We run supervised driving sessions in indoor swimming pools and sell the same boats to model clubs. We need a radio-controlled model submarine with a flat, ray-like body, styled as a small crewed flying submarine.

1. Volume: 60 boats a year, built by a small model-making shop. It can't lay up glass fibre or cast resin or rubber.
2. Cost: aim at 1,200 euros a boat for parts and labour, and at most 3,000 euros for all tooling.
3. Size: it fits a carrying case of 650 x 650 x 150 mm inside.
4. Mass: under 4 kg drained. One person lifts it out by the wings.
5. Water: chlorinated fresh water, up to 30 °C and 2.5 m deep.
6. Running: 20 minutes on one 7.4 V charge, drawing no more than 60 W.
7. Handling: at least 0.8 m/s ahead, and able to go astern. It must turn, and point its nose up or down, from a standstill.
8. Depth: it floats when idle, dives on command, and hangs in the water with its drive stopped. It stays upright without the driver's help.
9. Safety: on lost signal, a low battery or water among the electrics, it starts to rise within one minute.
10. Fingers: no finger may reach a turning blade from outside.
11. Knocks: backing into the pool wall at 0.2 m/s breaks nothing.
12. Radio: it works with our 40 MHz six-channel transmitters.
13. Looks: yellow, with upright tail fins and the hatches, windows and lights of a crewed craft, readable from the poolside. None of these has to work. No wiring shows.
14. Upkeep: the battery charges in place, and drive and steering parts are replaced with hand tools.

---

**How much of it should be dry?**

The case and the ray shape nearly fix the hull: 548 mm span, 534 mm long, 131 mm over the fins. Its plan area is about 0.20 m². At a mean depth of about 50 mm it encloses some 10 litres, so a sealed hull would need 10 kg to dive. The limit is 4 kg, so the hull floods and only a small box stays dry.

A tube is the usual dry housing, but the two motors lie 102 mm apart and are 27.7 mm across, so one tube would need a bore of 130 mm. The hull is about 113 mm high inside. I choose a flat box, 140 x 208 x 60 mm, milled from PVC, with 4 mm side walls and a 12 mm aft wall that holds every shaft and rod seal. The lid is 6 mm polycarbonate on a 2.5 mm cord in a 1.9 mm groove, which is 24% squeeze. At 2.5 m the water presses on it with 0.0245 MPa x 139 x 199 mm inside the cord = 680 N. That closes the seal further, and a post near the lid's middle catches it after 0.1 mm.

The shells are 1.5 mm ABS, vacuum-formed. Injection tools for a half-metre hull would use up the tooling money many times over, and glass lay-up is ruled out. The upper shell rolls over the wing's edge as a 5 mm skirt and hides the joint. Fins, strakes, bow frame and hatches are printed, but for one laser-cut hatch ring, and bonded on. The 480 mm strakes are longer than the printer's bed, so each has a butt joint where the fin ends.

**Pushing and pointing**

Flapping wings would suit a ray, but they need a moulded soft skin, which this shop can't make. An open propeller fails the finger rule, and planes or rudders do nothing at a standstill. Two pump jets with swivelling nozzles answer all three. Water enters through belly screens with 2.6 mm slots. From aft, the stator leaves a ring only (28.6 - 10) / 2 = 9.3 mm wide, more than 50 mm inside the nozzle, and the blades start at 79 mm: an adult's finger is too thick to reach the impeller, a small child's too short.

Each impeller is 27.8 mm across and needs about 0.01 N m at 8,000 rpm, or 8.4 W. A brushed 380 motor gives that directly at 4.4 V and 4 A, with no gearbox, and is cheap. I estimate 2.2 N from each jet. That means 0.7 l/s through the 17 mm spout. At 0.8 m/s the incoming water's momentum takes off 2 x 0.7 x 0.8 = 1.1 N, which leaves 3.3 N. With 0.035 m² of frontal area and an assumed drag coefficient of 0.2, the hull needs 2.2 N.

The motor's waste heat, at worst 9.4 W, can't stay in a plastic box. Each motor sits on an aluminium mount, drawn to the wall by a finned aluminium bolt that stands in the flood water. At about 4 K/W the can runs 37 K above the pool, or 67 °C in the warmest one.

The impeller has 0.4 mm of clearance all round. If ducts and pumps hung from the formed belly, its tolerance would use that up. So a printed keel frame is dowelled to the box and carries the ducts and the stern plate. The whole drive is lined up and run on the bench, and only then bedded in the hull.

The 3 mm stainless shaft runs in a bronze bush in the wall and another in the stator. Two lip seals sit back to back behind the wall bush. The shaft's forward end is necked to 2.3 mm, so it passes the lips without scraping them.

Each nozzle swings 25 degrees each way in an aluminium ring, which swings 20 degrees each way in lugs on the stern plate. One micro servo moves both rings through a brass yoke, and another moves both nozzles through a rocking link and tie rods. Steering takes about 5 N, or 0.05 N m on the 10 mm servo arm, against the servo's 0.18. Both 2 mm pushrods leave the box through rubber bellows.

Backing into a wall lands on a nozzle first. I take 210 N, an estimate still to be tested, with half on each pivot. A yaw screw is worst off at its first full thread, where the core is 2.39 mm: 105 N x 1.65 mm / 1.34 mm³ = 130 MPa, which stainless steel, yielding at about 205, carries. The nozzle's ear sees 105 / (2.3 x 2) = 23 MPa in bearing, and a lug 105 / (3.5 x 2.5) = 12 MPa. The keel frame is worse off: the force acts above it and to one side, and bends it to about 31 MPa. That is the highest stress I want in PETG. The 3 mm stern plate can't carry the knock sideways to the frame alone: after 0.8 mm of give, the pump housing stops on its duct, and the duct on the frame.

**Going down, and coming up again**

A boat that is driven under can't hang still, so it needs variable ballast. A peristaltic pump fills a bladder in a cage that holds 150 ml. Its rollers pinch the hose, so it holds its setting without power. The nominal drained mass is 2.8 kg; with wiring and paint I count 3.4 kg, and I trim for that. The boat then floats with about 125 g to spare and is 25 g heavy with the cage full. At 230 ml/min the bladder empties in 39 s, and the boat passes neutral after about 7 s. A microswitch and a pressure switch in series each stop overfilling.

Foam high and lead low put the centre of buoyancy 7 mm above the centre of mass. The righting moment is 3.4 x 9.81 x 0.007 = 0.23 N m at most. That is modest, so each boat is levelled in the pool with small stainless plates at the box's corners.

The pack holds 3.3 Ah x 7.4 V = 24 Wh. The jets take 2 x 4.4 x 4 = 35 W, the 5 V supply up to 10 W and the pump 3 W. Signal leads run inside the box. Only the aerial leaves it, potted in a brass nipple and taped inside the wing.

**Building it and getting back in**

Two printed saddles and two deck ribs are screwed into one frame before any is bonded, so the top always finds its four screws again. The saddles run 195 mm out into each wing, where a lifting hand bears on them. The box is fitted out, the keel frame, ducts and stern unit are added, and the drive goes into the saddles under two straps. Four screws from below release the top. With the lid off, the pump on its bracket and the pitch servo on its bridge each lift out after two upright screws, once hoses or rod are off. A motor comes out with its mount once its cooling bolt and the coupling's set screw are undone and the stern unit and shaft are drawn back.

**What the pool still has to show**

- Volume and maker: methods met. Nothing needs lay-up, casting or hard moulds.
- Cost: not costed. Parts, moulds and the hours for 60 boats a year have to be priced against 1,200 and 3,000 euros before release. Formed shells, printed parts, brushed motors and hobby servos serve it.
- Case: met, at 548 x 556 x 131 mm with the nozzles, in 650 x 650 x 150.
- Mass: met by count, 3.4 kg at the heavier figure. Lifting it by the wings while water still drains is to be tested.
- Depth and water: to be tested for leaks. A soak test must show how chlorine treats the brass linkage and bare aluminium cooling bolts.
- Running: 60 W for 20 minutes is 20 Wh, so the pack is large enough. The 48 W sum is to be measured. The wiring allows for 9 A running, or 67 W; above 60 W the motors' 4.4 V cap must come down.
- Speed, turning and going astern: to be tested. Thrust and drag are both estimates.
- Floating, hanging and staying upright: calculated but not yet shown, with the small righting moment as the weak spot. The 25 g is 0.7% of the mass, less than parts vary, so the plates must trim each boat's weight too; its tilt under full thrust has to be worked out.
- Rising on a fault: the pump is fast enough, but the control software is still to be written and tested. If all power fails with the bladder full, the rollers keep the water in and the boat stays down. So does a boat that has leaked more than its spare 125 ml. A low pack needn't end so: the boat is to surface at 6.6 V, pump and control work down to 5.5 V, and emptying the bladder takes only 13 W x 39 s = 0.14 Wh. Where water in the box is the cause, that misses the brief: before release, keel lead must become a drop weight, held by an electromagnet that lets go when the power fails or a leak probe gets wet. It needs a second potted lead, costs current and some righting moment, and falls whenever the boat is switched off. Its weight has to be worked out, but even all four keel pieces, 4 x 57 g or 208 g in water, make up for only 208 - 25 = 183 ml of leak with the bladder full. A boat that takes in more stays down, so how fast a leak the probes can outrun must be worked out too. The model has a leak probe in each end bilge, but not yet the drop weight and its magnet; it still shows fixed keel lead.
- Fingers: met, by 2.6 mm slots below, and by the 9.3 mm ring and 79 mm of depth aft.
- Wall knock: to be tested, with the keel frame and the stern plate as the pieces to watch. At 210 N the frame has nothing in hand: if the measured force is higher, its 3 mm walls must be thickened.
- Radio: met by the 40 MHz receiver; range under water to be tested.
- Looks: met for yellow shells, upright fins, hatches, two windows and two lamp lenses; reading them from the poolside is to be tried.
- Upkeep: met, at a price. The pack charges through a sealed socket in the lid, but the top must come off. If the test plug were the only vent, someone would have to take it out and put it back. Forgotten in the lid, it seals a gassing pack into the box; forgotten on the bench, it lets the pool in. So the plug stays in on charge, and a bought relief valve in the lid opens only outward, at 0.5 bar. It must stay shut at the pressure that the filling bladder and warm motors raise in the box, or the air it lets out on a dive leaves the box sucking at its seals. The box holds about a litre of air: with 150 ml taken by the bladder and 30 K of warming, it reaches 1 / 0.85 x 323 / 293 = 1.3 bar, which is 0.3 over the air outside. At 0.5 bar each of the lid's 16 studs holds 0.05 MPa x 139 x 199 / 16 = 86 N. For a failing pack I assume 2 litres of gas per Ah from each cell, or 2 x 3.3 x 2 = 13 litres, within 10 s. Through the valve's 5 mm bore that is 66 m/s, or 200 m/s if heat trebles the gas, and 0.5 bar drives even cold air at 250. Gas and time are both assumed and the valve's losses left out, so its flow has to be settled with its maker before release, and someone stays by while the pack charges.

design.py (build123d, millimetres) builds the pieces and their assembly, and ends with product, the parts list, where each made piece names the folder of its shop programs. Its other words: bodies: what moves as one, the first standing still; joins: how the copies of a body hold; joints: a tree, each at 0 in the pose drawn; loops: pins that close a linkage; followers: pushed along until they touch; cables: drawn only; order: each copy with the way it comes from, and how far; show: about six seconds of the product at work; bends: pressed aside as the other moves; limbs: a latch, tab or flap that bends as part of its piece; yearly: how many are made in a year; spec: the ratings, loads, sizes and flows of such a product; drives: what moves each axis; balances: it walks, flies, swims or balances. Part 1 of 4:

FILE: design.py
import math
from functools import cache

from build123d import *

# Radio-controlled flying submarine. x runs to starboard, y forward from the stern edge, z up from the belly hatch.
SIDES = (-1, 1)  # port, starboard
GLUE = 0.1  # bond line

# ---------------------------------------------------------------- shells
SHEET = 1.5
SKIN = 1.35  # the same after forming
SEAM = 0.4  # between the shells' inner faces at the rim
SKIRT, EDGE_R, SKIRT_DRAFT = 5, 3.5, 5  # the upper shell rolls over the wing's edge and hangs this far below the seam
SKIRT_INSET, SKIRT_END = 0.3, 1.2  # its outside within the rim, and its end short of the strake
LOWER_INSET = 2.7  # the lower shell's edge lies inside the skirt
# Starboard rim from the stern corner to the strake: x, y, height of the seam
RIM = [(88, 0, 60), (98, 9, 62), (108, 23, 65), (118, 39, 67), (136, 67, 70), (158, 96, 73), (183, 122, 76), (208, 147, 80),
       (232, 177, 83), (251, 207, 85), (264, 235, 87), (271, 264, 88), (274, 296, 89), (272, 329, 89), (265, 363, 88),
       (251, 394, 86), (229, 417, 84), (200, 433, 83), (170, 445, 82), (140, 456, 83), (110, 466, 86), (95, 472, 89), (81, 478, 92)]
BOW_Y = 534
# Inside of the deck between the fins: y, height on the centreline, height at the shoulder
DECK = [(-30, 104.5, 93), (0, 105, 93), (60, 107, 93), (120, 111, 95), (180, 115.5, 103), (220, 117.5, 110), (260, 118, 115), (294, 118, 116.5),
        (330, 118, 116.5), (370, 117.5, 114), (410, 115, 109), (450, 110, 101), (478, 106, 93), (505, 101, 84), (534, 95, 73), (570, 86, 58)]
SHOULDER_X = 80
# The wing's root lies this far below the deck's shoulder: y, drop
WING_DROP = [(-30, 37), (0, 33), (50, 24), (100, 13), (135, 6), (165, 3), (200, 1.5), (250, 0.6), (600, 0.6)]
WING_SPOTS = [(130, 130, 82), (130, 200, 98), (130, 294, 108), (130, 380, 103), (200, 220, 89), (200, 294, 96), (200, 370, 93)]
# Inside of the lower shell: x, y, z
BELLY_SPOTS = [(0, 0, 54), (28, 0, 55.5), (52, 0, 58), (72, 0, 59), (0, 30, 50), (0, 80, 37), (0, 140, 20), (0, 210, 8), (0, 294, 5), (0, 380, 8),
               (0, 440, 21), (0, 490, 42), (0, 534, 65), (45, 503, 70), (70, 30, 55), (70, 80, 43), (70, 140, 28), (70, 210, 16),
               (70, 294, 11), (70, 380, 18), (70, 430, 40), (130, 130, 56), (130, 200, 44), (130, 294, 38), (130, 380, 48),
               (200, 220, 68), (200, 294, 66), (200, 370, 70)]
STEP_X, STEP_Z, STEP_DRAFT = 81, 95, 5  # outside of the step between deck and wing, under the fin
MESH = 14  # spacing of the stations that the skin is lofted through
FLOOD_SLOTS = [(s * x, y) for s in SIDES for x in (10, 24, 38) for y in (218, 370)]
FLOOD_SLOT = (26, 7)
SCREW_PORT = 7  # the hull screws go in from below

# ---------------------------------------------------------------- fins, hatches, bow
FIN_LENGTH, FIN_CAP = 228, 2
FIN_TOP = 114.5
FIN_INSIDE, FIN_COVE = 77, 3  # its inner face, and the cove that blends this into the deck
FIN_OUTSIDE = (87, 83)  # at the stern and at its front end; upright, so that it prints without steps
STRAKE_X = (77.5, 86, 82.3)  # inner face; outer face at the stern, and ahead of the fin
STRAKE_BLADE = (131, 55)  # height of the blade that tops the fin, and length of its level top
STRAKE_LINE = [(90, 124.5), (160, 121), (230, 120.5), (294, 122.3), (350, 121), (400, 116), (440, 109.5), (463, 103), (478, 97.5)]
HATCH_Y, HATCH_SEAT, BELLY_SEAT = 294, 118, 4.5  # flats for the two hatches, inside the skin
RING_D, DISH_D, RING_T = 150, 104, 1.5
RING_Z = HATCH_SEAT + SKIN + GLUE
HATCH_HOLE = DISH_D + 6
DISH_DEPTH, DISH_WALL, DOME_D, DOME_RISE, RIBS = 10.5, 2, 92, 8, 18
RIB_END = (43, 4)  # radius of a rib's inner end, and its depth below the ring
AIR_WAY, DOME_VENT = (8, 2.5), 2.4  # notches and holes by which the air leaves as the hull floods
DOOR_FRAME, DOOR, DOOR_Y, DOOR_DROP = (40, 46), (30, 37), 6, 3  # widths and lengths; centre of the round end; seat below the ring
WHEEL_D, DOOR_HINGE, DOOR_KNUCKLE, DOOR_RIB = 18, (24, 4.5, -15), 5, (25, 1.4, -10)  # hinge bar and cross rib: length, width, y from the round end's centre
BELLY_HATCH = (100, 3)
BOW_INSET, BOW_WALL, BOW_HALF = 3, 3, 72  # window frame under the brow
WINDOW, WINDOW_AT, LAMP_D, LAMP_AT = (36, 18, 3), (27, 81), 10, (57, 84)  # along the frame from the bow, and height

# ---------------------------------------------------------------- jets
JET_X, JET_Z, GIMBAL_Y = 51, 80, -2
PLATE_Y, PLATE_T, PLATE_HALF = 9, 3, 78
PLATE_BOSS, PLATE_DOOR = (18, 2.5), (24, 42, 0.6)
PUMP_BORE, HOUSING_D, SPOUT, EXIT_D = 28.6, 32.8, (17, 19.4), 20  # spout: bore, outside
HOUSING_END, HOUSING_SPIGOT = 76, (31, 6)
SOCKET_PLAY, TUNNEL_D = (0.3, 0.8), 4.4  # in the duct: round the housing's spigot and at its end; round the shaft
STATOR_Y, STATOR_HUB, VANES = (31, 53), 10, 5
EAR_R, EAR_ANGLE, EAR_Y, EAR_T = 20, 35, 18, 3  # ears that hold a pump housing to the stern plate
BUTTRESS, HOUSING_FLANGE = (44, 28), 38  # behind the lugs: diameter, height; it passes a bump astern to the housing's flange
IMPELLER_D, IMPELLER_Y, HUB_LENGTH, BLADES, BLADE_PITCH, BLADE_WRAP = 27.8, 55.3, 18, 3, 12.5, 110
BLADE_T, BLADE_EDGE, BLADE_STATIONS = 1, 0.6, 12  # the aft face is a true screw; the back arches from BLADE_T down to both edges
IMPELLER_SCREW, HUB_KEY = 13, (5, 8.6)  # along the hub; side and length of the steel key that lies across it, threaded on the shaft
SHAFT_D, SHAFT_Y, SHAFT_FLAT = 3, (46.5, 214.5), 1.2  # it ends short of the coupling's cuts; flat: from the axis
# The end that is pushed through the seals is thinner than their lips' free bore, so they meet only the ground cone behind it
STUB_D, STUB_L, STUB_FLAT, STUB_CONE = 2.3, 7, 0.9, 15
SLIP = 0.03  # a reamer this much over size gives a running fit
BORE_LEAD = 0.5  # lead-in of the bores that a shaft is pushed through
BOND, PRINT_SLIP, PRINT_RUN = 0.05, 0.1, 0.2  # over size in a resin print: a bonded pin or insert, a clamped hub, a pivot
BEND_Y, BEND_R, RAMP_ANGLE, MOUTH_Z, INTAKE, DUCT_WALL = 82, 35, 40, 43, (30, 47), 2  # intake duct
RAMP_Y, RAMP_Z = BEND_Y + BEND_R * math.sin(math.radians(RAMP_ANGLE)), JET_Z - BEND_R * (1 - math.cos(math.radians(RAMP_ANGLE)))
INTAKE_Y = round(RAMP_Y + (RAMP_Z - MOUTH_Z) / math.tan(math.radians(RAMP_ANGLE)))
SCREEN_T, SCREEN_Z, SCREEN_LAP, SCREEN_SLOT, SCREEN_PITCH = 0.8, 39, 2, 2.6, 4
GIMBAL, GIMBAL_WALL, GIMBAL_W, GIMBAL_R = (38, 36), 3, 6, 16  # its screws sit on the four flats that GIMBAL_R leaves
YAW_HEAD, YAW_SLOT, YAW_THREAD, YAW_PIN = (4.5, 1.1), (1, 0.6), 3, (2.3, 2.3)  # M3; the plain pin at its tip runs in the nozzle's ear
SHOULDER, SHOULDER_HEAD, SHOULDER_THREAD = (3.5, 3), (5.5, 1.5), (2.5, 3.5)  # shoulder screw, M2.5: pitch pivots and yoke pins
PITCH_ARM = 14  # yoke pin below the pitch axis
END_FLOAT, LUG_T, LUG_D, LUG_ROOT = 0.3, 2.5, 7, 13  # beside each piece that swings; a lug's thickness, its round end, and its height at the plate
NOZZLE_LENGTH, NOZZLE_MOUTH, NOZZLE_LIP, NOZZLE_WALL = 20, 25.2, (25, 6), 1.4
HORN_BALL, HORN_T, HORN_DIP = (29, 6), 5, 0.7  # ball inboard and aft of the yaw axis; its insert stands proud of a dip, so that the socket can tilt
PITCH_RANGE, YAW_RANGE = 20, 25

# ---------------------------------------------------------------- steering linkage
BALL_D, BALL_H, LINK_REACH, LINK_THREAD = 4.8, 5, 13, 6
ROD_D = 2  # steering takes about 5 N; from 20 N a pushrod bows against its spigot, which steadies it while the servo gives way
CROSS_Y, CROSS_T, CROSS_W, PUSH_X = 44, 2, 7, 11
TIE_X, TIE_Y = JET_X - HORN_BALL[0], GIMBAL_Y - HORN_BALL[1]
CROSS_Z = JET_Z - BALL_H / 2 - CROSS_T
SHELF_Z, SHELF_T, PIVOT_D = CROSS_Z - END_FLOAT / 2, 4.5, 4
PIVOT_Z = SHELF_Z + CROSS_T + END_FLOAT  # underside of the pivot's flange
PITCH_Z = JET_Z - PITCH_ARM
YOKE_T, YOKE_H, YOKE_Y, YOKE_R = 1.5, 6, 57, 1.5  # YOKE_Y: front face of the web
YOKE_HALF = JET_X - GIMBAL[0] / 2 - END_FLOAT
COUPLER, COUPLER_LEAD = (8, 13, 3), 2  # diameter, length, spigot; the funnel that finds the pushrod
SERVO_ARM, SERVO_TOP, SERVO_HOLES = 10, 15, (-19.2, 8.6)  # micro servo: arm, its top above the ears, ear holes
SERVO_CASE, SERVO_AX, SERVO_UP, SERVO_DOWN, SERVO_EAR = (22.8, 12.2), 6.1, 6.8, 15.9, 2.5
SERVO_BALL = SERVO_TOP + BALL_H / 2
PITCH_SERVO = (-SERVO_BALL, 252, PITCH_Z - SERVO_ARM)
YAW_SERVO = (PUSH_X + SERVO_ARM, 238, JET_Z - SERVO_BALL)
# The pitch servo hangs from a bridge, and lifts out with it after two upright screws
BRIDGE_X, BRIDGE_Y, BRIDGE_Z = PITCH_SERVO[0] - 4, PITCH_SERVO[1] + SERVO_AX - SERVO_CASE[0] / 2, PITCH_SERVO[2] + 6.5  # middle of its underside
BRIDGE, BRIDGE_PILLAR, BRIDGE_SOCKET = (45, 11, 3.5), 8, 1  # between its screws, width, thickness; the tray's pillars, and how far they enter it
BRIDGE_SCREWS = [(BRIDGE_X, BRIDGE_Y + k * BRIDGE[0] / 2) for k in SIDES]
ROD_WAYS = [(0, PITCH_Z), (PUSH_X, JET_Z)]  # x, z of the pushrods in the box wall

# ---------------------------------------------------------------- keel frame
# It is dowelled to the box and carries both ducts and the stern plate, so the shaft lines are set on the bench, not by the formed belly.
SILL_Z, SILL_L, FOOT_T = 61, 22, 2.5  # its flat top; the length that stands on the belly; the stern plate's foot
SILL_SCREWS = [(s * 11, y) for s in SIDES for y in (19, 28)]
KEEL_HALF, KEEL_H, KEEL_T, KEEL_FLANGE = 18, 14, 2.5, (56, 5)
KEEL_WINDOWS, KEEL_WINDOW_W = [(40, 104), (128, 187)], 22  # from y to y
KEEL_SCREWS, KEEL_DOWELS = [(s * 23.5, 52) for s in SIDES], [(s * 8, 52) for s in SIDES]  # x, z
DOWEL, DOWEL_DEPTH, KEEL_THREAD = (2.5, 10), 5.5, 9.5
KEY = (6, 20, 2)  # under the stern plate's foot: it leads the stern unit in, and stops it
DUCT_SCREW, DUCT_PAD, LUG_LIP = (16.5, 117), 9, (3, 8)  # x, y of a duct's screw; the pad under it; the lip that runs along the frame and stops on the pad

# ---------------------------------------------------------------- dry box
BOX_W, BOX_L, BOX_H, BOX_WALL, BOX_Y, BOX_Z, BOX_R = 140, 200, 60, 4, 300, 36, 8.5  # BOX_R: inside corners
FLANGE, FLANGE_T, FLANGE_R = 8, 8, 6
BOX_TOP, BOX_AFT, BOX_FORE = BOX_Z + BOX_H, BOX_Y - BOX_L / 2 - FLANGE, BOX_Y + BOX_L / 2
ROOM = (BOX_W - 2 * BOX_WALL, BOX_L - 2 * BOX_WALL)
ROOM_AFT = BOX_Y - ROOM[1] / 2
LEDGE_Z = 46
BLADDER, BLADDER_Y = (96, 53, 33), 308.5
BILGES = [(241, ROOM[0], 50), (BLADDER_Y, BLADDER[0] + 2, BLADDER[1] + 2), (365, ROOM[0], 42)]  # y, width, length
LIMBER_X, LIMBER_W = 25, 18  # channels through both ribs join the bilges
CORD, GROOVE, GROOVE_OUT = 2.5, (3.3, 1.9), 3.5  # groove: width, depth, for 2.5 O-ring cord
STUDS = [(s * 74.5, BOX_Y + 49.5 * k) for s in SIDES for k in range(-2, 3)] + [(42 * k, BOX_Y + s * 104.5) for s in SIDES for k in (-1, 0, 1)]
STUD_DEPTH, LID_T, LID_TAB = 6.5, 6, (6, 40)  # the lid is lifted by a tab at each side
SEAL_D, SEAL_W, BUSH_L, BUSH_FLANGE = 8, 3, 4, (11, 1.5)  # 8 H8 seat for two 3 x 8 x 3 lip seals
SEAL_BACK = BOX_AFT + BUSH_L + SEAL_W + 0.1  # they lie back to back, with grease between: one holds the water out, the other the air in
WASHER_T, COLLAR = 0.5, (9, 6)
COLLAR_Y = BOX_AFT - BUSH_FLANGE[1] - WASHER_T - COLLAR[1] - 0.05
SPIGOT_D, SPIGOT_BORE, SPIGOT_FLANGE, SPIGOT_STUB, BELLOWS_L = 8, 5.5, (11, 2), 7, 36
HOSE, BARB_D, BARB_BORE, HOSE_X, HOSE_Z = (3, 5), 3.6, 2.1, 56, 57
PLUG_D, PLUG_L, PLUG_HEAD, PLUG_AT, O_POCKET = 5, 11.5, (12, 3), (0, 362), (8.8, 1.15)  # M5; pocket for a 5 x 1.5 O-ring
NIPPLE_THREAD, NIPPLE_L, AERIAL_D, COAX_D = 12, 20, 1, 1.8
CHARGE_AT, CHARGE_THREAD, CHARGE_FLANGE, CHARGE_TAIL, CHARGE_PANEL = (-33, 366), 10, (13, 3), 12, 3  # M8 panel socket in the lid, M10 x 0.75
VALVE_AT, VALVE_THREAD, VALVE_FLANGE, VALVE_BORE, VALVE_NUT = (33, 364), (10, 12), (17, 6), 5, (16, 5)  # M10 relief valve in the lid, on a 10 x 1.5 O-ring
TIE_W, TIE_T = 2.5, 1  # cable ties on hoses and bellows
TRAY_T, TRAY_SPOTFACE = 2.5, 0.5
TRAY_Z = LEDGE_Z + TRAY_T
TRAY_SCREWS = [(s * x, y) for s in SIDES for x, y in ((22, 210), (58, 320))]
TRAY_SLOT, TRAY_CORNER = (-4, 14.7, 259), (45, 220)  # cut away under the pushrods, and under shafts and nipples, so that it lifts out past them
POST_Y, POST_D = 273, 10
MOTOR_Y, MOTOR_D, MOTOR_L, MOTOR_SHAFT, MOTOR_HOLES, MOTOR_BOSS = 229, 27.7, 37.8, 2.3, 8, 10  # 380 can motor
# Each motor's heat goes through its aluminium mount and a finned bolt to the flood water: 6 K/W, and 4 with the air beside it.
# At the worst 9.4 W the can runs 37 K above the pool, and the mount 15 K where it lies on the wall.
MOUNT_L, MOUNT_CHEEKS, MOUNT_R, MOUNT_FLOOR = MOTOR_Y - ROOM_AFT, (3, 2.5), (5.5, 13, 8), 8  # cheeks: wall, motor; radii: at the wall, at the motor, of the leg
MOUNT_LEG, MOUNT_ANGLE, MOUNT_PILOT, MOUNT_WAY = 22, 35, (SEAL_D - 0.03, 1.8, 0.4), 4.5  # the leg leans inboard; the pilot centres it in the seals' bore
BOLT_D, BOLT_L, BOLT_THREAD, BOLT_HOLE, BOLT_POCKET = 10, 25, 17, 10.3, 13.8  # M10; pocket for a 10 x 1.5 O-ring
BOLT_HEAD, BOLT_HEX, BOLT_GROOVES = (20, 11), (17, 4), [(12, 1.5, 2), (12, 1.5, 5.5)]  # grooves: diameter, width, where it starts
BOLTS = [(s * (JET_X - MOUNT_LEG * math.sin(math.radians(MOUNT_ANGLE))), JET_Z - MOUNT_LEG * math.cos(math.radians(MOUNT_ANGLE))) for s in SIDES]  # x, z
COUPLING, COUPLING_Y, COUPLING_SCREWS = (9, 18), 208, (4, 14.5)
PUMP_AT, PUMP_HEAD, PUMP_MOTOR, PUMP_EAR, PUMP_PORT = (44, 356, HOSE_Z + 9), (32, 20), (25, 40), (15.5, 13), 24  # PUMP_PORT: barb tips aft of the axis
# The pump lifts out with its bracket after two upright screws; a tenon finds the bracket's place in the tray
PUMP_BRACKET, PUMP_TENON, PUMP_FOOT, PUMP_FOOT_Z, PUMP_FOOT_Y = (37.5, 8), 20, (9, 5.6, 3), 56, 15.4  # width, thickness; feet: size, underside, from the axis
PUMP_FEET = [(PUMP_AT[0] - PUMP_BRACKET[1] - PUMP_FOOT[0] / 2, PUMP_AT[1] + k * PUMP_FOOT_Y) for k in SIDES]
NECK_Y, NECK_Z = 304, 65  # tip of the bladder's elbow
# The bladder fills a cage of fixed size. When it is full it lifts the cover's tongue against a switch, which breaks the pump's fill line.
# A pressure switch on the bladder's second stub breaks the same line at 20 mbar over the box's air: 13 N on the cover and 165 ml at most.
CAGE_T, COVER_Z, COVER_T, COVER_RIB = 1.2, BOX_Z + BOX_WALL + BLADDER[2] + 0.2, 1.2, (1.6, 4)
TONGUE, TONGUE_W, TONGUE_SLIT, TONGUE_LIFT = (25, -57), 38, 1, 1.2  # x of its root and its tip; degrees that it lifts
SWITCH, SWITCH_HOLES, SWITCH_FOOT, SWITCH_WALL = (12.8, 6.5, 5.8), 3.25, 1.5, 3  # 13 x 6 microswitch; its holes from the middle, and above its foot
LEVER_HINGE, LEVER, LEVER_LIFT, LEVER_TRAVEL, SWITCH_FREE = (-5.4, 5.3), (10.8, 0.3, 3.2), 12.5, 10.5, 7.8
SWITCH_AT = (-58.5, BLADDER_Y + TONGUE_W / 2 + TONGUE_SLIT, COVER_Z + COVER_T + SWITCH_FREE)
BATTERY, BATTERY_Y, BATTERY_ROOM = (116, 18, 42), 385.5, 2.3  # room at each end, for packs of 114 to 120
RIBBON, RIBBON_X, RIBBON_TAIL = (16, 0.4), -15, 25
BOARD, BOARD_Z, BOARD_T, BOARD_HOLE_D = (102, 58), 80, 1.6, 2.7
BOARD_HOLES = [(s * 47, t * 25) for s in SIDES for t in SIDES]
ESC, ESC_AT = (18, 30, 8), (43, 252)
RECEIVER, RECEIVER_AT = (22, 33, 14), (-53, 356)
LEVELLER, LEVELLER_AT = (14, 22, 8), (-32, 362)
SENSOR, SENSOR_AT, SENSOR_BARB = (20, 10, 20), (-13.5, 366), 8  # pressure switch
SENSE_Z, SENSE_Y = TRAY_Z + SENSOR[2] / 2, (BLADDER_Y + BLADDER[1] / 2 + 2.5, SENSOR_AT[1] - SENSOR[1] / 2)  # its hose: height, roots of both barbs
PROBE, PROBE_AT, AFT_PROBE_AT = (24, 8, 0.8), (-9, 351), (0, 221)  # one in each end bilge; all seals but the lid's drain to the aft one
# Plugs on the control board: x and edge (-1 aft, 1 forward)
PLUGS = {"port power": (-31, -1), "port signal": (-20, -1), "pitch servo": (-10.5, -1), "yaw servo": (10.5, -1), "starboard signal": (20, -1),
         "starboard power": (31, -1), "receiver": (-38, 1), "leveller": (-28.5, 1), "pressure": (-18, 1), "leak": (-8.5, 1), "pump": (-0.5, 1),
         "charge": (9.25, 1), "battery": (22, 1)}
SIDE_PLUGS = {"aft leak": -13, "full switch": 2}  # y on the port edge

# ---------------------------------------------------------------- frames and trim
WEB_T, SEAT_T, CHEEK_Z = 3, 3, 46
STRAP, STRAP_Y = (16, 1.5), (214, 386)
HULL_POST_X, HULL_POST, HULL_POST_Z, RIB_BOSS = 130, 13, 78, 9
RIB_SOCKET, RIB_LEAD = (RIB_BOSS + 0.4, 4), 1  # socket for a rib's boss; chamfer on both
SPAR_HALF, SPAR_LIMBER = 195, 165  # the saddles run on into the wings as spars
BOX_SLIDE = 6  # the box comes this far forward, off the keel frame's dowels, before it lifts
SADDLE_WEBS = (BOX_AFT - 0.2 - WEB_T, BOX_FORE + BOX_SLIDE + WEB_T)  # their outer faces
# Two tenons of each web stand in routed slots of the lower shell. The aft pair places the frame, and the deck ribs, screwed on, space the fore saddle.
TENON_X, TENON_W, TENON_PLAY = 66, 12, (0.2, 0.6)
TENON_SLOTS = [((s * TENON_X, y + way * WEB_T / 2), (TENON_W + 2 * play, WEB_T + 2 * play)) for y, way, play in zip(SADDLE_WEBS, (1, -1), TENON_PLAY) for s in SIDES]
HULL_SCREW_Y = (SADDLE_WEBS[0] + HULL_POST / 2, SADDLE_WEBS[1] - HULL_POST / 2)
HULL_SCREWS = [(s * HULL_POST_X, y) for s in SIDES for y in HULL_SCREW_Y]
HULL_SCREW_Z = HULL_POST_Z - 4
# With wiring and paint it weighs 3.4 kg and displaces 3.5 litres: it floats with 125 g to spare, and is 25 g heavy with the bladder full.
# Dived, the centre of buoyancy lies 7 above that of mass. The keel lead lies to port, against the pump's weight;
# each boat is then levelled in the pool with the trim plates, each 6 g in water: one moved across turns it 3 degrees.
FOAM, FOAM_Y, FOAM_Z = (88, 28, 25), (250, 342), 85
STERN_FLOAT, STERN_FLOAT_Z = (98, 80, 15), 88
LEAD, LEAD_AT = (36, 20, 7), [(x, y) for x in (-23, 1) for y in (275, 317)]
BOW_LEAD = (22, 31)  # x and z of two more, on the fore saddle
TRIM_PLATE, TRIM_X, TRIM_Z, TRIM_REACH, TRIM_COUNT = (24, 2), 100, 46, 16, (1, 2)  # a stack at each corner of the box, aft and fore; its screw takes up to four plates
TRIM_SCREWS = [(s * TRIM_X, y + way * TRIM_REACH) for y, way in zip(SADDLE_WEBS, (1, -1)) for s in SIDES]
TRIM_STACKS = [(x, y, TRIM_COUNT[y > BOX_Y]) for x, y in TRIM_SCREWS]

BASE = (Align.CENTER, Align.CENTER, Align.MIN)
HANG = (Align.CENTER, Align.CENTER, Align.MAX)
X, Y, Z = Vector(1, 0, 0), Vector(0, 1, 0), Vector(0, 0, 1)


def across(y):
    """Sketch plane across the boat at y: its axes are x and z, and it extrudes aft."""
    return Plane.XZ.offset(-y)


def facing(origin, z_dir, x_dir=None):
    """A place at origin with the piece's z along z_dir."""
    return Plane(origin, x_dir=x_dir or (Y if abs(z_dir.X) > 0.9 else X), z_dir=z_dir).location


def to_port(piece):
    return mirror(piece, Plane.YZ)


def turned(profile):
    """A piece revolved about z from (radius, z) points."""
    with BuildPart() as piece:
        with BuildSketch(Plane.XZ):
            Polygon(*profile, align=None)
        revolve(axis=Axis.Z)
    return piece.part


# ================================================================ the skin
def batten(rows, column, t):
    """Value of a column at t on a smooth curve through the rows."""
    def slope(i):
        a, b = rows[max(i - 1, 0)], rows[min(i + 1, len(rows) - 1)]
        return (b[column] - a[column]) / (b[0] - a[0])
    k = max(0, min(len(rows) - 2, sum(r[0] <= t for r in rows) - 1))
    h = rows[k + 1][0] - rows[k][0]
    u = (t - rows[k][0]) / h
    return ((1 + 2 * u) * rows[k][column] + u * h * slope(k)) * (1 - u) ** 2 + ((3 - 2 * u) * rows[k + 1][column] + (u - 1) * h * slope(k + 1)) * u * u


def faired(spots):
    """Height z(x, y) of a springy sheet bent through the spot heights."""
    def terms(x, y):
        return [(math.hypot(x - s[0], y - s[1]) / 100) ** 3 for s in spots] + [1, x / 100, y / 100]
    rows = [terms(x, y) + [z] for x, y, z in spots]
    rows += [[r[len(spots) + i] for r in rows] + [0] * 4 for i in range(3)]
    for i in range(len(rows)):
        rows[i:] = sorted(rows[i:], key=lambda r: -abs(r[i]))
        rows[i] = [v / rows[i][i] for v in rows[i]]
        rows = [r if k == i else [a - r[i] * b for a, b in zip(r, rows[i])] for k, r in enumerate(rows)]
    return lambda x, y: sum(r[-1] * t for r, t in zip(rows, terms(x, y)))


def flattened(z, x, y, level, inner, outer):
    """Blends a height into the round flat for a hatch."""
    u = min(1, max(0, (math.hypot(x, y - HATCH_Y) - inner) / (outer - inner)))
    return level + (z - level) * u * u * (3 - 2 * u)


def deck_z(x, y):
    crown, shoulder = batten(DECK, 1, y), batten(DECK, 2, y)
    return flattened(crown + (shoulder - crown) * (x / SHOULDER_X) ** 2, x, y, HATCH_SEAT, RING_D / 2 + 1, 125)


@cache
def wing_sheet():
    root = [(STEP_X, y, deck_z(STEP_X, y) - batten(WING_DROP, 1, y)) for y in range(30, 470, 30)]
    return faired([(x, y, z + SEAM / 2) for x, y, z in RIM] + root + WING_SPOTS)


@cache
def belly_sheet():
    half = [(x, y, z - SEAM / 2) for x, y, z in RIM] + BELLY_SPOTS
    return faired(half + [(-x, y, z) for x, y, z in half if x])


def wing_z(x, y):
    return wing_sheet()(abs(x), y)


def belly_z(x, y):
    return flattened(belly_sheet()(x, y), x, y, BELLY_SEAT, BELLY_HATCH[0] / 2 + 4, 115)


def raised(height, x, y, lift):
    """A height field, raised by `lift` square to itself."""
    return height(x, y) + lift * math.hypot(1, height(x + 0.5, y) - height(x - 0.5, y), height(x, y + 0.5) - height(x, y - 0.5)) if lift else height(x, y)


def lofted(height, x0, x1, lift, back):
    """The solid between a raised height field and the level `back`."""
    count = round((x1 - x0) / MESH)
    stations = []
    for y in range(-2 * MESH, BOW_Y + 2 * MESH, MESH):
        points = [(x, y, raised(height, x, y, lift)) for x in (x0 + (x1 - x0) * k / count for k in range(count + 1))]
        corners = [points[-1], (x1, y, back), (x0, y, back), points[0]]
        stations.append(Wire([Edge.make_spline(points, parameters=list(range(count + 1))), *map(Edge.make_line, corners, corners[1:])]))
    return Solid.make_loft(stations)


@cache
def under_deck(lift):
    return lofted(deck_z, -7 * MESH, 7 * MESH, lift, -20)


@cache
def under_wing(lift):
    return lofted(wing_z, 5 * MESH, 21 * MESH, lift, -20)


@cache
def over_belly(lift):
    return lofted(belly_z, -21 * MESH, 21 * MESH, lift, 200)


def step_x(z):
    return STEP_X + (STEP_Z - z) * math.tan(math.radians(STEP_DRAFT))


@cache
def under_top(lift):
    """All that lies under deck, steps and wings, `lift` above their inside."""
    def step(z):
        return step_x(z) - SKIN + lift
    with BuildPart() as middle:
        with BuildSketch(across(-50)):
            Polygon((-step(20), 20), (step(20), 20), (step(150), 150), (-step(150), 150), align=None)
        extrude(amount=-650)
    bounds = Solid.make_box(576, 564, 110, Plane((-288, -16, 30)))
    wing = (under_wing(lift) & bounds) - middle.part
    return (under_deck(lift) & middle.part & bounds) + wing + wing.mirror(Plane.YZ)


@cache
def rim_line():
    return Edge.make_spline([(x, y) for x, y, _ in RIM])


def on_rim(along):
    """The place at a length along the starboard rim from the stern corner, and the way outward there."""
    line = rim_line()
    within = min(max(along, 0), line.length)
    heading = line % (within / line.length)
    return line @ (within / line.length) + heading * (along - within), Vector(heading.Y, -heading.X)


def planform(inset=0):
    """The hull from above, with the wings' edges drawn in by `inset`."""
    edge = [Vector(x, y) for x, y, _ in RIM]
    outward = [on_rim(rim_line().param_at_point(point) * rim_line().length)[1] for point in edge]
    edge = [edge[0] - X * (inset / outward[0].X), *[point - way * inset for point, way in zip(edge[1:], outward[1:])]]
    with BuildSketch() as plan:
        with BuildLine():
            for s in SIDES:
                Spline(*[(s * point.X, point.Y) for point in edge])
                Line((s * edge[-1].X, edge[-1].Y), (0, BOW_Y))
            Line((-edge[0].X, 0), (edge[0].X, 0))
        make_face()
    return plan.sketch


@cache
def beyond_edge(lift, depth, reach=6):
    """All that lies outside the starboard wing's rolled edge, `lift` from its inside, down to `depth` under the seam."""
    r, lean, start = EDGE_R - SKIN + lift, math.radians(SKIRT_DRAFT), -8
    wall = Vector(math.cos(lean), math.sin(lean))
    count = round(rim_line().length / 10)
    stations = []
    for k in range(count + 1):
        at, out = on_rim(start + (rim_line().length - SKIRT_END - lift - start) * k / count)
        seam = wing_z(at.X, at.Y) - SEAM / 2
        near, far = (Vector(-u, raised(wing_z, *tuple(at - out * u)[:2], lift + GLUE) - seam) for u in (EDGE_R, EDGE_R + 1))
        top = Vector(far.Y - near.Y, near.X - far.X).normalized()
        foot = Vector(lift - SKIN - SKIRT_INSET, -SKIRT)
        a, b = top.dot(near) - r, wall.dot(foot) - r
        centre = Vector(a * wall.Y - b * top.Y, b * top.X - a * wall.X) / top.cross(wall).Z
        arc = [centre + way * r for way in (top, (top + wall).normalized(), wall)]
        corners = [arc[2], foot + Vector(math.tan(lean), -1) * (depth - SKIRT), Vector(reach, -depth), Vector(reach, arc[0].Y + 1), arc[0] + Y, arc[0]]
        arc, corners = ([at + out * p.X + Z * (seam + p.Y) for p in points] for points in (arc, corners))
        stations.append(Wire([Edge.make_three_point_arc(*arc), *map(Edge.make_line, corners, corners[1:])]))
    return Solid.make_loft(stations)


def both_sides(shape):
    return [shape, shape.mirror(Plane.YZ)]


def make_upper_shell():
    with BuildPart() as shell:
        extrude(Pos(0, 0, 40) * planform(), 95)
        add(under_top(SKIN), mode=Mode.INTERSECT)
        add(both_sides(beyond_edge(SKIN, SKIRT + 1)), mode=Mode.SUBTRACT)
        add(under_top(0).cut(*both_sides(beyond_edge(0, SKIRT))), mode=Mode.SUBTRACT)
        with Locations((0, HATCH_Y, HATCH_SEAT)):
            Cylinder(HATCH_HOLE / 2, 20, mode=Mode.SUBTRACT)
    return shell.part


def make_lower_shell():
    with BuildPart() as shell:
        with BuildSketch(Plane.XY.offset(-5)):
            add(planform(LOWER_INSET))
            with Locations(*[(s * JET_X, INTAKE_Y) for s in SIDES]):
                Ellipse(INTAKE[0] / 2, INTAKE[1] / 2, mode=Mode.SUBTRACT)
            with Locations(*FLOOD_SLOTS):
                SlotOverall(*FLOOD_SLOT, rotation=90, mode=Mode.SUBTRACT)
            with Locations(*HULL_SCREWS):
                Circle(SCREW_PORT / 2, mode=Mode.SUBTRACT)
            for at, size in TENON_SLOTS:
                with Locations(at):
                    SlotOverall(*size, mode=Mode.SUBTRACT)
        extrude(amount=120)
        add(over_belly(-SKIN), mode=Mode.INTERSECT)
        add(over_belly(0), mode=Mode.SUBTRACT)
    return shell.part


# ================================================================ fins, strakes, hatches, bow
@cache
def step_relief():
    """Room for filler along the step, where the formed sheet's corners are uncertain"""
    with BuildPart() as relief:
        for y in range(0, FIN_LENGTH + 20, 20):
            foot, top = wing_z(STEP_X + 1, y) + SKIN, deck_z(STEP_X - 1, y) + SKIN
            with BuildSketch(across(y - 2 * GLUE)):
                Polygon((step_x(foot) + 1.2, foot - 1), (step_x(top) + 0.8, top + 0.4), (step_x(top) + 0.2, top + 0.9), (step_x(top) - 1.5, top + 0.9),
                        (step_x(top) - 2.8, top + 0.3), (step_x(foot) - 1.2, foot - 1), align=None)
        loft()
    return relief.part


@cache
def make_starboard_fin():
    low = RIM[0][2] - 2
    with BuildPart() as fin:
        for y, outside in zip((-FIN_CAP, FIN_LENGTH), FIN_OUTSIDE):
            with BuildSketch(across(y)) as section:
                Polygon((FIN_INSIDE, low), (outside, low), (outside, FIN_TOP), (FIN_INSIDE, FIN_TOP), align=None)
                fillet(section.vertices().group_by(Axis.X)[-1].sort_by(Axis.Y)[0], 3)
        loft()
        for y in range(-FIN_CAP, FIN_LENGTH - 20, 20):  # cove at the root
            toe = Vector(FIN_INSIDE - FIN_COVE, deck_z(FIN_INSIDE - FIN_COVE, y) + SKIN + 0.6)
            with BuildSketch(across(y)):
                with BuildLine():
                    cove = RadiusArc(toe, toe + Vector(FIN_COVE + 0.3, FIN_COVE), -1.3 * FIN_COVE)
                    Polyline(cove @ 1, cove @ 1 + X, toe + Vector(FIN_COVE + 1.3, -2), toe - Y * 2, toe)
                make_face()
        loft()
        with BuildSketch(across(-GLUE)):  # rounds the corner of the stern opening
            with BuildLine():
                corner = RadiusArc((FIN_INSIDE, 86), (FIN_INSIDE - 7, 95.5), -11)
                Polyline(corner @ 1, (FIN_INSIDE - 7, 97), (FIN_INSIDE + 1, 95.5), (FIN_INSIDE + 1, 86), corner @ 0)
            make_face()
        extrude(amount=FIN_CAP - GLUE, dir=-Y)
        # It straddles the shell's step; the last 2 mm close the stern beside the plate.
        add(under_top(SKIN + GLUE) & Solid.make_box(40, FIN_LENGTH + 10, 90, Plane((70, -GLUE, 40))), mode=Mode.SUBTRACT)
        add(step_relief(), mode=Mode.SUBTRACT)
    return fin.part


def make_port_fin():
    return to_port(make_starboard_fin())


@cache
def strake_bar():
    """A bar that stands proud of the deck from the brow aft, and ends as the fin's blade."""
    inner, stern, ahead = STRAKE_X
    high, length = STRAKE_BLADE
    bow = STRAKE_LINE[-1][0]
    with BuildPart() as strake:
        with BuildSketch(Plane.YZ.offset(inner)) as side:
            with BuildLine():
                Spline((length, high), *STRAKE_LINE)
                Polyline(STRAKE_LINE[-1], (bow, 85), (FIN_LENGTH + GLUE, 85), (FIN_LENGTH + GLUE, FIN_TOP + GLUE),
                         (-FIN_CAP, FIN_TOP + GLUE), (-FIN_CAP, high), (length, high))
            make_face()
            fillet(side.vertices().group_by(Axis.X)[0].sort_by(Axis.Y)[-1], 3)
        extrude(amount=stern - inner + 1, dir=X)
        with BuildSketch(Plane.XY.offset(80)):
            Polygon((70, -FIN_CAP), (stern, -FIN_CAP), (ahead, FIN_LENGTH - 20), (ahead, bow + 5), (70, bow + 5), align=None)
        extrude(amount=60, mode=Mode.INTERSECT)
        add(under_top(SKIN + GLUE), mode=Mode.SUBTRACT)
        add(step_relief(), mode=Mode.SUBTRACT)
    return strake.part


# The bar is longer than the printer's bed, so it has a butt joint where the fin ends
def make_starboard_strake():
    with BuildPart() as strake:
        add(strake_bar())
        split(bisect_by=across(FIN_LENGTH + GLUE), keep=Keep.BOTTOM)
        outer = strake.faces().sort_by(Axis.X)[-1]
        chamfer(outer.edges().filter_by(lambda edge: edge.length > 50), 0.5)
    return strake.part


def make_starboard_fin_blade():
    with BuildPart() as blade:
        add(strake_bar())
        split(bisect_by=across(FIN_LENGTH), keep=Keep.TOP)
    return blade.part


def make_port_strake():
    return to_port(make_starboard_strake())


def make_port_fin_blade():
    return to_port(make_starboard_fin_blade())


def make_hatch_ring():
    with BuildPart() as ring:
        with BuildSketch():
            Circle(RING_D / 2)
            Circle(DISH_D / 2, mode=Mode.SUBTRACT)
        extrude(amount=RING_T)
    return ring.part


def door_outline(width, length):
    """A D, round end forward."""
    with BuildSketch() as outline:
        with BuildLine():
            ThreePointArc((width / 2, DOOR_Y), (0, DOOR_Y + width / 2), (-width / 2, DOOR_Y))
            aft = DOOR_Y + width / 2 - length
            Polyline((-width / 2, DOOR_Y), (-width / 2, aft), (width / 2, aft), (width / 2, DOOR_Y))
        make_face()
    return outline.sketch


def make_hatch_dish():
    """Origin: the middle of its rim, which is bonded under the ring."""
    r, dome, floor = DISH_D / 2, DOME_D / 2, -DISH_DEPTH
    with BuildPart() as dish:
        with BuildSketch(Plane.XZ):
            with BuildLine():
                TangentArc((0, floor + DOME_RISE), (dome, floor), tangent=(1, 0))
                Polyline((dome, floor), (r, floor), (r, 0), (r + DISH_WALL, 0), (r + DISH_WALL, floor - DISH_WALL), (dome, floor - DISH_WALL))
                TangentArc((0, floor + DOME_RISE - DISH_WALL), (dome, floor - DISH_WALL), tangent=(1, 0))
                Line((0, floor + DOME_RISE - DISH_WALL), (0, floor + DOME_RISE))
            make_face()
        revolve(axis=Axis.Z)
        with BuildPart(mode=Mode.PRIVATE) as rib:
            with BuildSketch(Plane.XZ):
                Polygon((RIB_END[0], floor), (dome, floor - 1), (r + 1, floor - 1), (r + 1, -0.3), (r - 1, -0.3), (RIB_END[0], -RIB_END[1]), align=None)
            extrude(amount=0.7, both=True)
        with PolarLocations(0, RIBS, start_angle=90):
            add(rib.part)
        # Between the ribs: drains in the floor, and air ways under the ring, the hull's highest place
        with PolarLocations(r, RIBS, start_angle=90 + 180 / RIBS):
            with Locations((-3, 0, floor)):
                Box(3, 10, 8, mode=Mode.SUBTRACT)
            Box(3 * DISH_WALL, *AIR_WAY, align=HANG, mode=Mode.SUBTRACT)
        with BuildSketch(Plane.XY.offset(-DOOR_DROP - 3.2)):
            add(door_outline(*DOOR_FRAME))
        extrude(amount=5)
        with BuildSketch(Plane.XY.offset(-DOOR_DROP)):
            add(door_outline(DOOR_FRAME[0] - 4, DOOR_FRAME[1] + 4))
        extrude(amount=4, mode=Mode.SUBTRACT)
        with Locations(*[(s * (DOOR[0] / 2 + 1.5), 0, 0) for s in SIDES]):  # beside the door
            Hole(DOME_VENT / 2)
    return dish.part


def make_hatch_door():
    with BuildPart() as door:
        extrude(door_outline(*DOOR), 2.2)
        extrude(Pos(0, 0, 1.4) * door_outline(DOOR[0] - 3, DOOR[1] - 3), 1, mode=Mode.SUBTRACT)
        with BuildSketch(Plane.XY.offset(1.4)):
            with Locations((0, DOOR_Y + 2)):  # hand wheel
                Circle(WHEEL_D / 2)
                Circle(WHEEL_D / 2 - 1.6, mode=Mode.SUBTRACT)
                Rectangle(WHEEL_D - 2, 1.4)
                Rectangle(1.4, WHEEL_D - 2)
                Circle(2.2)
            with Locations((0, DOOR_Y + DOOR_RIB[2])):
                SlotOverall(*DOOR_RIB[:2])
        extrude(amount=2)
        length, width, y = DOOR_HINGE
        with Locations(facing((0, DOOR_Y + y, 1.5), X)):  # hinge bar with a knuckle at each end
            Cylinder(width / 2 - 0.8, length)
            with Locations(*[(0, 0, s * (length - DOOR_KNUCKLE) / 2) for s in SIDES]):
                Cylinder(width / 2, DOOR_KNUCKLE)
        split(bisect_by=Plane.XY)
    return door.part


def make_belly_hatch():
    """Origin: its outer face."""
    d, t = BELLY_HATCH
    with BuildPart() as hatch:
        Cylinder(d / 2, t, align=BASE)
        chamfer(hatch.edges().group_by(Axis.Z)[0], 1.5)
        with BuildSketch():
            Circle(d / 2 - 11)
            Circle(d / 2 - 22, mode=Mode.SUBTRACT)
            with PolarLocations(d / 2 - 16, RIBS, start_angle=90):
                Rectangle(16, 2, mode=Mode.SUBTRACT)
            add(door_outline(*DOOR))
        extrude(amount=1.2, mode=Mode.SUBTRACT)
    return hatch.part


def bow_face(s):
    """The outside of one half of the bow frame: x along it from the stem, z outward."""
    along = Vector(s * RIM[-1][0], RIM[-1][1] - BOW_Y).normalized()
    return Plane((0, BOW_Y - BOW_INSET / abs(along.X), 0), x_dir=along, z_dir=(-s * along.Y, abs(along.X), 0))


def on_bow(s, along, high):
    face = bow_face(s)
    return Plane(face.origin + face.x_dir * along + Z * high, face.x_dir, face.z_dir)


def make_bow_frame():
    face = bow_face(1)
    stem, sweep_back, deep = face.origin.Y, BOW_HALF * face.x_dir.Y / face.x_dir.X, BOW_WALL / face.x_dir.X
    with BuildPart() as frame:
        with BuildSketch(Plane.XY.offset(40)):
            Polygon((0, stem), (-BOW_HALF, stem + sweep_back), (-BOW_HALF, stem + sweep_back - deep), (0, stem - deep),
                    (BOW_HALF, stem + sweep_back - deep), (BOW_HALF, stem + sweep_back), align=None)
        extrude(amount=80)
        add(Pos(0, 0, GLUE) * over_belly(0), mode=Mode.INTERSECT)
        add(Pos(0, 0, -SEAM) * under_deck(0), mode=Mode.INTERSECT)
        for s in SIDES:
            with BuildSketch(on_bow(s, *WINDOW_AT)):
                RectangleRounded(WINDOW[0] + 2 * GLUE, WINDOW[1] + 2 * GLUE, WINDOW[2] + GLUE)
            with BuildSketch(on_bow(s, *LAMP_AT)):
                Circle(LAMP_D / 2)
            extrude(amount=BOW_WALL + 1, both=True, mode=Mode.SUBTRACT)
    return frame.part


def make_window():
    with BuildPart() as pane:
        with BuildSketch():
            RectangleRounded(*WINDOW)
        extrude(amount=-BOW_WALL)
    return pane.part


LENS_PROFILE = [(0, -BOW_WALL), (LAMP_D / 2 - 0.5, -BOW_WALL), (LAMP_D / 2 - GLUE, 0.4 - BOW_WALL), (LAMP_D / 2 - GLUE, 0), (6, 0), (6, 1), (3.5, 2.2), (0, 2.2)]


def make_lamp_lens():
    """There is no lamp behind it."""
    return turned(LENS_PROFILE)


# ================================================================ frames
def saddle(web_y, way, seat):
    """A frame across the belly at one end of the box, with a spar into each wing. way: 1 if the box lies ahead of it."""
    half, post_y, post_top = HULL_POST_X + HULL_POST / 2, web_y + way * HULL_POST / 2, HULL_POST_Z + RIB_SOCKET[1]
    cheek = BOX_W / 2 + 0.2
    with BuildPart(mode=Mode.PRIVATE) as tenons:  # they end flush with the skin's outside
        with BuildSketch() as section:
            with Locations(*[(s * TENON_X, web_y + way * WEB_T / 2) for s in SIDES]):
                Rectangle(TENON_W, WEB_T)
            chamfer(section.vertices(), 1)
        extrude(amount=CHEEK_Z - 1)
        add(over_belly(-SKIN), mode=Mode.INTERSECT)
    with BuildPart() as frame:
        with BuildSketch(across(web_y)):
            spar = [(x, min(wing_z(x, web_y), wing_z(x, web_y + way * WEB_T)) - SEAM) for x in (SPAR_HALF + (half - SPAR_HALF) * k / 6 for k in range(7))]
            top = [*spar, (half, post_top), (half - HULL_POST, post_top), (cheek + 12, CHEEK_Z)]
            Polygon((-SPAR_HALF, 0), (SPAR_HALF, 0), *top, *[(-x, z) for x, z in top[::-1]], align=None)
            with Locations(*[(x, belly_z(x, web_y)) for x in (-SPAR_LIMBER, -45, 0, 45, SPAR_LIMBER)]):  # limber holes
                Circle(7, mode=Mode.SUBTRACT)
        extrude(amount=WEB_T, dir=Y * way)
        with BuildSketch(across(web_y)):  # the seat, round which the strap is looped
            with Locations((0, BOX_Z - SEAT_T)):
                Rectangle(2 * (cheek + SEAT_T), CHEEK_Z - BOX_Z + SEAT_T, align=(Align.CENTER, Align.MIN))
            with Locations((0, BOX_Z)):
                Rectangle(2 * cheek, 20, align=(Align.CENTER, Align.MIN), mode=Mode.SUBTRACT)
        extrude(amount=seat, dir=Y * way)
        posts = [(s * HULL_POST_X, post_y, 0) for s in SIDES]
        with Locations(*posts):
            Box(HULL_POST, HULL_POST, post_top, align=BASE)
            Cylinder(SCREW_PORT / 2, HULL_SCREW_Z, align=BASE, mode=Mode.SUBTRACT)
            Box(SCREW_PORT / 2, SCREW_PORT / 2, HULL_SCREW_Z, rotation=(0, 0, 90 * way - 45), align=Align.MIN, mode=Mode.SUBTRACT)  # teardrop: it is printed lying
            Cylinder(1.7, 100, align=BASE, mode=Mode.SUBTRACT)
            with Locations((0, 0, HULL_POST_Z)):  # sockets that locate the upper shell
                Box(RIB_SOCKET[0], RIB_SOCKET[0], RIB_SOCKET[1], align=BASE, mode=Mode.SUBTRACT)
        chamfer([edge for face in frame.faces().filter_by(Axis.Z) if abs(face.center().Z - post_top) < 0.01 for wire in face.inner_wires() for edge in wire.edges()], RIB_LEAD)
        for s in SIDES:  # pads for the trim plates
            with Locations((s * TRIM_X, web_y + way * (TRIM_REACH + 5) / 2, TRIM_Z)):
                Box(10, TRIM_REACH + 5, 6, align=HANG)
            with Locations((s * TRIM_X, web_y + way * TRIM_REACH, TRIM_Z)):
                Hole(2, 6)  # M3 heat-set insert
        add(Pos(0, 0, GLUE) * over_belly(0), mode=Mode.INTERSECT)
        add(tenons.part)
    return frame.part


def make_aft_saddle():
    return saddle(SADDLE_WEBS[0], 1, 36)


def make_fore_saddle():
    return saddle(SADDLE_WEBS[1], -1, 28 + BOX_SLIDE)

@cache
def make_starboard_deck_rib():
    inner, (aft, fore) = HULL_POST_X - RIB_BOSS / 2, HULL_SCREW_Y
    with BuildPart() as rib:
        with Locations((HULL_POST_X, (aft + fore) / 2, 85)):  # flange along the wing
            Box(RIB_BOSS, fore - aft, 40, align=BASE)
        add(Pos(0, 0, -2.2) * under_wing(0), mode=Mode.SUBTRACT)
        with Locations((inner + WEB_T / 2, (aft + fore) / 2, 84)):
            Box(WEB_T, fore - aft, 40, align=BASE)
        with Locations(*[(HULL_POST_X, y, HULL_POST_Z) for y in HULL_SCREW_Y]):
            Box(RIB_BOSS, RIB_BOSS, 45, align=BASE)
            Cylinder(2, 8, align=BASE, mode=Mode.SUBTRACT)  # M3 heat-set insert
        chamfer(rib.edges().filter_by(GeomType.LINE).group_by(Axis.Z)[0], RIB_LEAD)
        add(Pos(0, 0, -GLUE) * under_wing(0), mode=Mode.INTERSECT)
        with Locations((HULL_POST_X, HATCH_Y, wing_z(HULL_POST_X, HATCH_Y))):  # lets the air under the wing pass inboard
            Box(2 * RIB_BOSS, AIR_WAY[0], 8, mode=Mode.SUBTRACT)
    return rib.part


def make_port_deck_rib():
    return to_port(make_starboard_deck_rib())


def foam_slab(length, width, thickness):
    with BuildPart() as slab:
        with BuildSketch():
            RectangleRounded(length, width, 3)
        extrude(amount=thickness)
    return slab.part


def make_foam_block():
    return foam_slab(*FOAM)


def make_stern_float():
    return foam_slab(*STERN_FLOAT)


def make_trim_plate():
    with BuildPart() as plate:
        with BuildSketch():
            Circle(TRIM_PLATE[0] / 2)
            Circle(1.7, mode=Mode.SUBTRACT)
        extrude(amount=TRIM_PLATE[1])
    return plate.part


KEEL_AFT, DOWEL_HOLE = PLATE_Y + PLATE_T + 0.2, DOWEL[0] + 0.1


def make_keel_frame():
    """A channel, open below, from the box's aft wall to the sill under the stern plate. Built in the boat's coordinates."""
    from_aft = (Align.CENTER, Align.MIN, Align.MAX)
    with BuildPart() as frame:
        with Locations((0, KEEL_AFT, SILL_Z)):
            Box(2 * KEEL_HALF, BOX_AFT - KEEL_AFT, KEEL_H, align=from_aft)
        with Locations((0, KEEL_AFT + SILL_L, SILL_Z - KEEL_T)):
            Box(2 * (KEEL_HALF - WEB_T), BOX_AFT, KEEL_H, align=from_aft, mode=Mode.SUBTRACT)
        with BuildSketch(Plane.XY.offset(SILL_Z)):
            for start, end in KEEL_WINDOWS:
                with Locations((0, (start + end) / 2)):
                    RectangleRounded(KEEL_WINDOW_W, end - start, 4)
        extrude(amount=-KEEL_T, mode=Mode.SUBTRACT)
        with BuildSketch(across(BOX_AFT)):  # flange on the box, notched for the pitch rod's bellows
            with Locations((0, SILL_Z - KEEL_H / 2)):
                Rectangle(KEEL_FLANGE[0], KEEL_H)
        extrude(amount=KEEL_FLANGE[1])
        with Locations(facing((0, BOX_AFT, PITCH_Z), Y)):
            Hole(8.5, KEEL_FLANGE[1] + 4)
        with Locations(*[facing((x, BOX_AFT, z), Y) for x, z in KEEL_SCREWS]):
            Hole(1.7, KEEL_FLANGE[1])
        with Locations(*[facing((x, BOX_AFT, z), Y) for x, z in KEEL_DOWELS]):
            CounterSinkHole(DOWEL_HOLE / 2, DOWEL_HOLE / 2 + BORE_LEAD, KEEL_FLANGE[1], 90)
        pads = [(s * DUCT_SCREW[0], DUCT_SCREW[1], SILL_Z) for s in SIDES]
        with Locations(*pads):
            Box(DUCT_PAD, DUCT_PAD, 7, align=HANG)
        with Locations(*pads, *[(x, y, SILL_Z) for x, y in SILL_SCREWS]):
            Hole(2, 5.5)  # M3 heat-set inserts
        with BuildSketch(Plane.XY.offset(SILL_Z)):  # keyway, with a flared mouth
            half, end = KEY[0] / 2 + 0.15, PLATE_Y + PLATE_T + KEY[1]
            Polygon((half + 2, KEEL_AFT), (half, KEEL_AFT + 4), (half, end), (-half, end), (-half, KEEL_AFT + 4), (-half - 2, KEEL_AFT), align=None)
        extrude(amount=-KEY[2] - 0.4, mode=Mode.SUBTRACT)
        add(Pos(0, 0, GLUE) * over_belly(0), mode=Mode.INTERSECT)
    return frame.part


# ================================================================ jets
def ear_spots(s):
    """x, z of the two screws of a pump housing."""
    return [(s * (JET_X + k * EAR_R * math.cos(math.radians(EAR_ANGLE))), JET_Z - k * EAR_R * math.sin(math.radians(EAR_ANGLE))) for k in SIDES]


LUG_X = [JET_X + k * (GIMBAL[0] / 2 + END_FLOAT + LUG_T / 2) for k in SIDES]
EAR_THREAD = 6


def make_stern_plate():
    back = PLATE_Y + PLATE_T
    xs = [PLATE_HALF * k / 6 for k in range(-6, 7)]
    with BuildPart() as plate:
        with BuildSketch(across(back)):
            with BuildLine():
                top = Spline(*[(x, deck_z(x, PLATE_Y) - SEAM) for x in xs])
                bottom = Spline(*[(x, belly_z(x, 0) + SEAM) for x in xs])
                Line(top @ 0, bottom @ 0)
                Line(top @ 1, bottom @ 1)
            make_face()
        extrude(amount=PLATE_T, dir=-Y)
        with BuildSketch(across(back)):  # buttresses and bosses for the pump housings
            with Locations(*[(s * JET_X, JET_Z) for s in SIDES]):
                Circle(BUTTRESS[0] / 2)
            with Locations((0, JET_Z)):
                Rectangle(2 * PLATE_HALF, BUTTRESS[1], mode=Mode.INTERSECT)
            with Locations(*ear_spots(-1), *ear_spots(1)):
                Circle(3.2)
        extrude(amount=EAR_Y - back, dir=Y)
        with BuildSketch(across(EAR_Y)):
            with Locations(*[(s * JET_X, JET_Z) for s in SIDES]):
                Circle(HOUSING_D / 2 + 0.15)
            with Locations(*[(s * (TIE_X + 0.5), JET_Z - 1) for s in SIDES]):  # tie rods, and room for the horns at full lock
                SlotOverall(14, 11, rotation=90)
            with Locations(*[(s * (YOKE_HALF - YOKE_T / 2), PITCH_Z + 0.4) for s in SIDES]):  # yoke arms
                RectangleRounded(3.2, YOKE_H + 2.6, 0.8)
        extrude(amount=EAR_Y - PLATE_Y, dir=-Y, mode=Mode.SUBTRACT)
        with Locations(*[facing((x, EAR_Y, z), Y) for s in SIDES for x, z in ear_spots(s)]):
            Hole((3 + BOND) / 2, EAR_THREAD)  # M2 inserts
        # Lugs of the pitch axis; they grow upward to the root, and leave room for the yoke and the horn below
        for x in (s * x for s in SIDES for x in LUG_X):
            with BuildSketch(Plane.YZ.offset(x)):
                with Locations((GIMBAL_Y, JET_Z)):
                    Circle(LUG_D / 2)
                    Polygon((0, LUG_D / 2), (0, -LUG_D / 2), (PLATE_Y - GIMBAL_Y, -LUG_D / 2), (PLATE_Y - GIMBAL_Y, LUG_ROOT - LUG_D / 2), align=None)
                    Circle((SHOULDER[0] + PRINT_RUN) / 2, mode=Mode.SUBTRACT)
            extrude(amount=LUG_T / 2, both=True)
        with BuildSketch(across(PLATE_Y)):  # door
            with Locations((0, JET_Z)):
                RectangleRounded(*PLATE_DOOR[:2], 10)
        extrude(amount=PLATE_DOOR[2])
        # Round door boss with its wheel, and the stud below it
        with Locations(facing((0, PLATE_Y, JET_Z + 1), -Y)):
            Cylinder(PLATE_BOSS[0] / 2, PLATE_BOSS[1], align=BASE)
            with Locations((0, 0, PLATE_BOSS[1])):
                Hole(PLATE_BOSS[0] / 2 - 2.5, 1)
            Cylinder(2.5, PLATE_BOSS[1] + 0.7, align=BASE)
        with Locations(facing((0, PLATE_Y, 64), -Y)):
            Cone(3, 1.5, 1.2 + PLATE_DOOR[2], align=BASE)
        # Behind: the foot on the keel frame with its key, and the shelf for the cross link
        with BuildSketch(Plane.XY.offset(SILL_Z)):
            with Locations((0, back)):
                Rectangle(34, 21, align=(Align.CENTER, Align.MIN))
            with Locations(*SILL_SCREWS):
                Circle(1.7, mode=Mode.SUBTRACT)
        extrude(amount=FOOT_T)
        with BuildSketch(Plane.XY.offset(SILL_Z)) as key:
            with Locations((0, back)):
                Rectangle(*KEY[:2], align=(Align.CENTER, Align.MIN))
            chamfer(key.vertices().group_by(Axis.Y)[-1], 1)
        extrude(amount=-KEY[2])
        with BuildSketch(Plane.XY.offset(SHELF_Z)):
            with Locations((0, CROSS_Y)):
                Circle(4.5)
                Rectangle(9, CROSS_Y - back, align=(Align.CENTER, Align.MAX))
                Circle((3 + BOND) / 2, mode=Mode.SUBTRACT)  # M2 insert
        extrude(amount=-SHELF_T)
        with Locations((0, back, SILL_Z + 1)):
            Box(3, 21, CROSS_Z - SILL_Z - 2, align=(Align.CENTER, Align.MIN, Align.MIN))
    return plate.part


STATOR_SEAT = (6, 9)  # diameter and depth of the seat for the stator bush


def make_pump_housing():
    """Spout, stator and impeller casing. z is the boat's y."""
    bore, outside, tip = PUMP_BORE / 2, HOUSING_D / 2, GIMBAL_Y - 2
    spigot, shoulder = HOUSING_SPIGOT[0] / 2, HOUSING_END - HOUSING_SPIGOT[1]
    with BuildPart() as housing:
        add(turned([(SPOUT[0] / 2, tip), (SPOUT[1] / 2, tip), (SPOUT[1] / 2, PLATE_Y), (outside - 0.5, PLATE_Y), (outside, PLATE_Y + 0.5), (outside, shoulder),
                    (spigot, shoulder), (spigot, HOUSING_END - 1), (spigot - 0.3, HOUSING_END), (bore + 0.3, HOUSING_END), (bore, HOUSING_END - 1),
                    (bore, STATOR_Y[0] - 6), (SPOUT[0] / 2, PLATE_Y + 1)]))
        add(turned([(0, STATOR_Y[0] - 6), (1, STATOR_Y[0] - 6), (STATOR_HUB / 2, STATOR_Y[0] + 8), (STATOR_HUB / 2, STATOR_Y[1]), (0, STATOR_Y[1])]))
        with Locations((0, 0, STATOR_Y[0])), PolarLocations(bore / 2 + 1, VANES, start_angle=18):
            Box(bore - 1, 1.2, STATOR_Y[1] - STATOR_Y[0] - 1, align=BASE)
        with Locations((0, 0, STATOR_Y[1])):
            Hole(STATOR_SEAT[0] / 2, STATOR_SEAT[1])
        with BuildSketch(Plane.XY.offset(EAR_Y)):
            SlotCenterToCenter(2 * EAR_R, 6.4)
            Circle(HOUSING_FLANGE / 2)
            Circle(outside - 1, mode=Mode.SUBTRACT)
            with Locations((-EAR_R, 0), (EAR_R, 0)):
                Circle(1.2, mode=Mode.SUBTRACT)
        extrude(amount=EAR_T)
    return housing.part


def flanged_bush(bore, d, length, flange, lead):
    """Profile of a bush: the flange stands on z = 0, the body hangs below. The bore has its lead-in at the flange."""
    return [(bore / 2, -length), (d / 2 - 0.3, -length), (d / 2, 0.5 - length), (d / 2, 0), (flange[0] / 2, 0), (flange[0] / 2, flange[1]),
            (bore / 2 + lead, flange[1]), (bore / 2, flange[1] - lead)]


STATOR_BUSH = flanged_bush(SHAFT_D + 0.1, STATOR_SEAT[0] - BOND, 7, (9, 1), 2 * BORE_LEAD)
SHAFT_BUSH = flanged_bush(SHAFT_D + SLIP, SEAL_D + 0.06, BUSH_L, BUSH_FLANGE, BORE_LEAD)
PIVOT_BUSH = flanged_bush(2.2, PIVOT_D - 0.05, PIVOT_Z - SHELF_Z, (7, 1), 0.3)


def make_stator_bush():
    return turned(STATOR_BUSH)
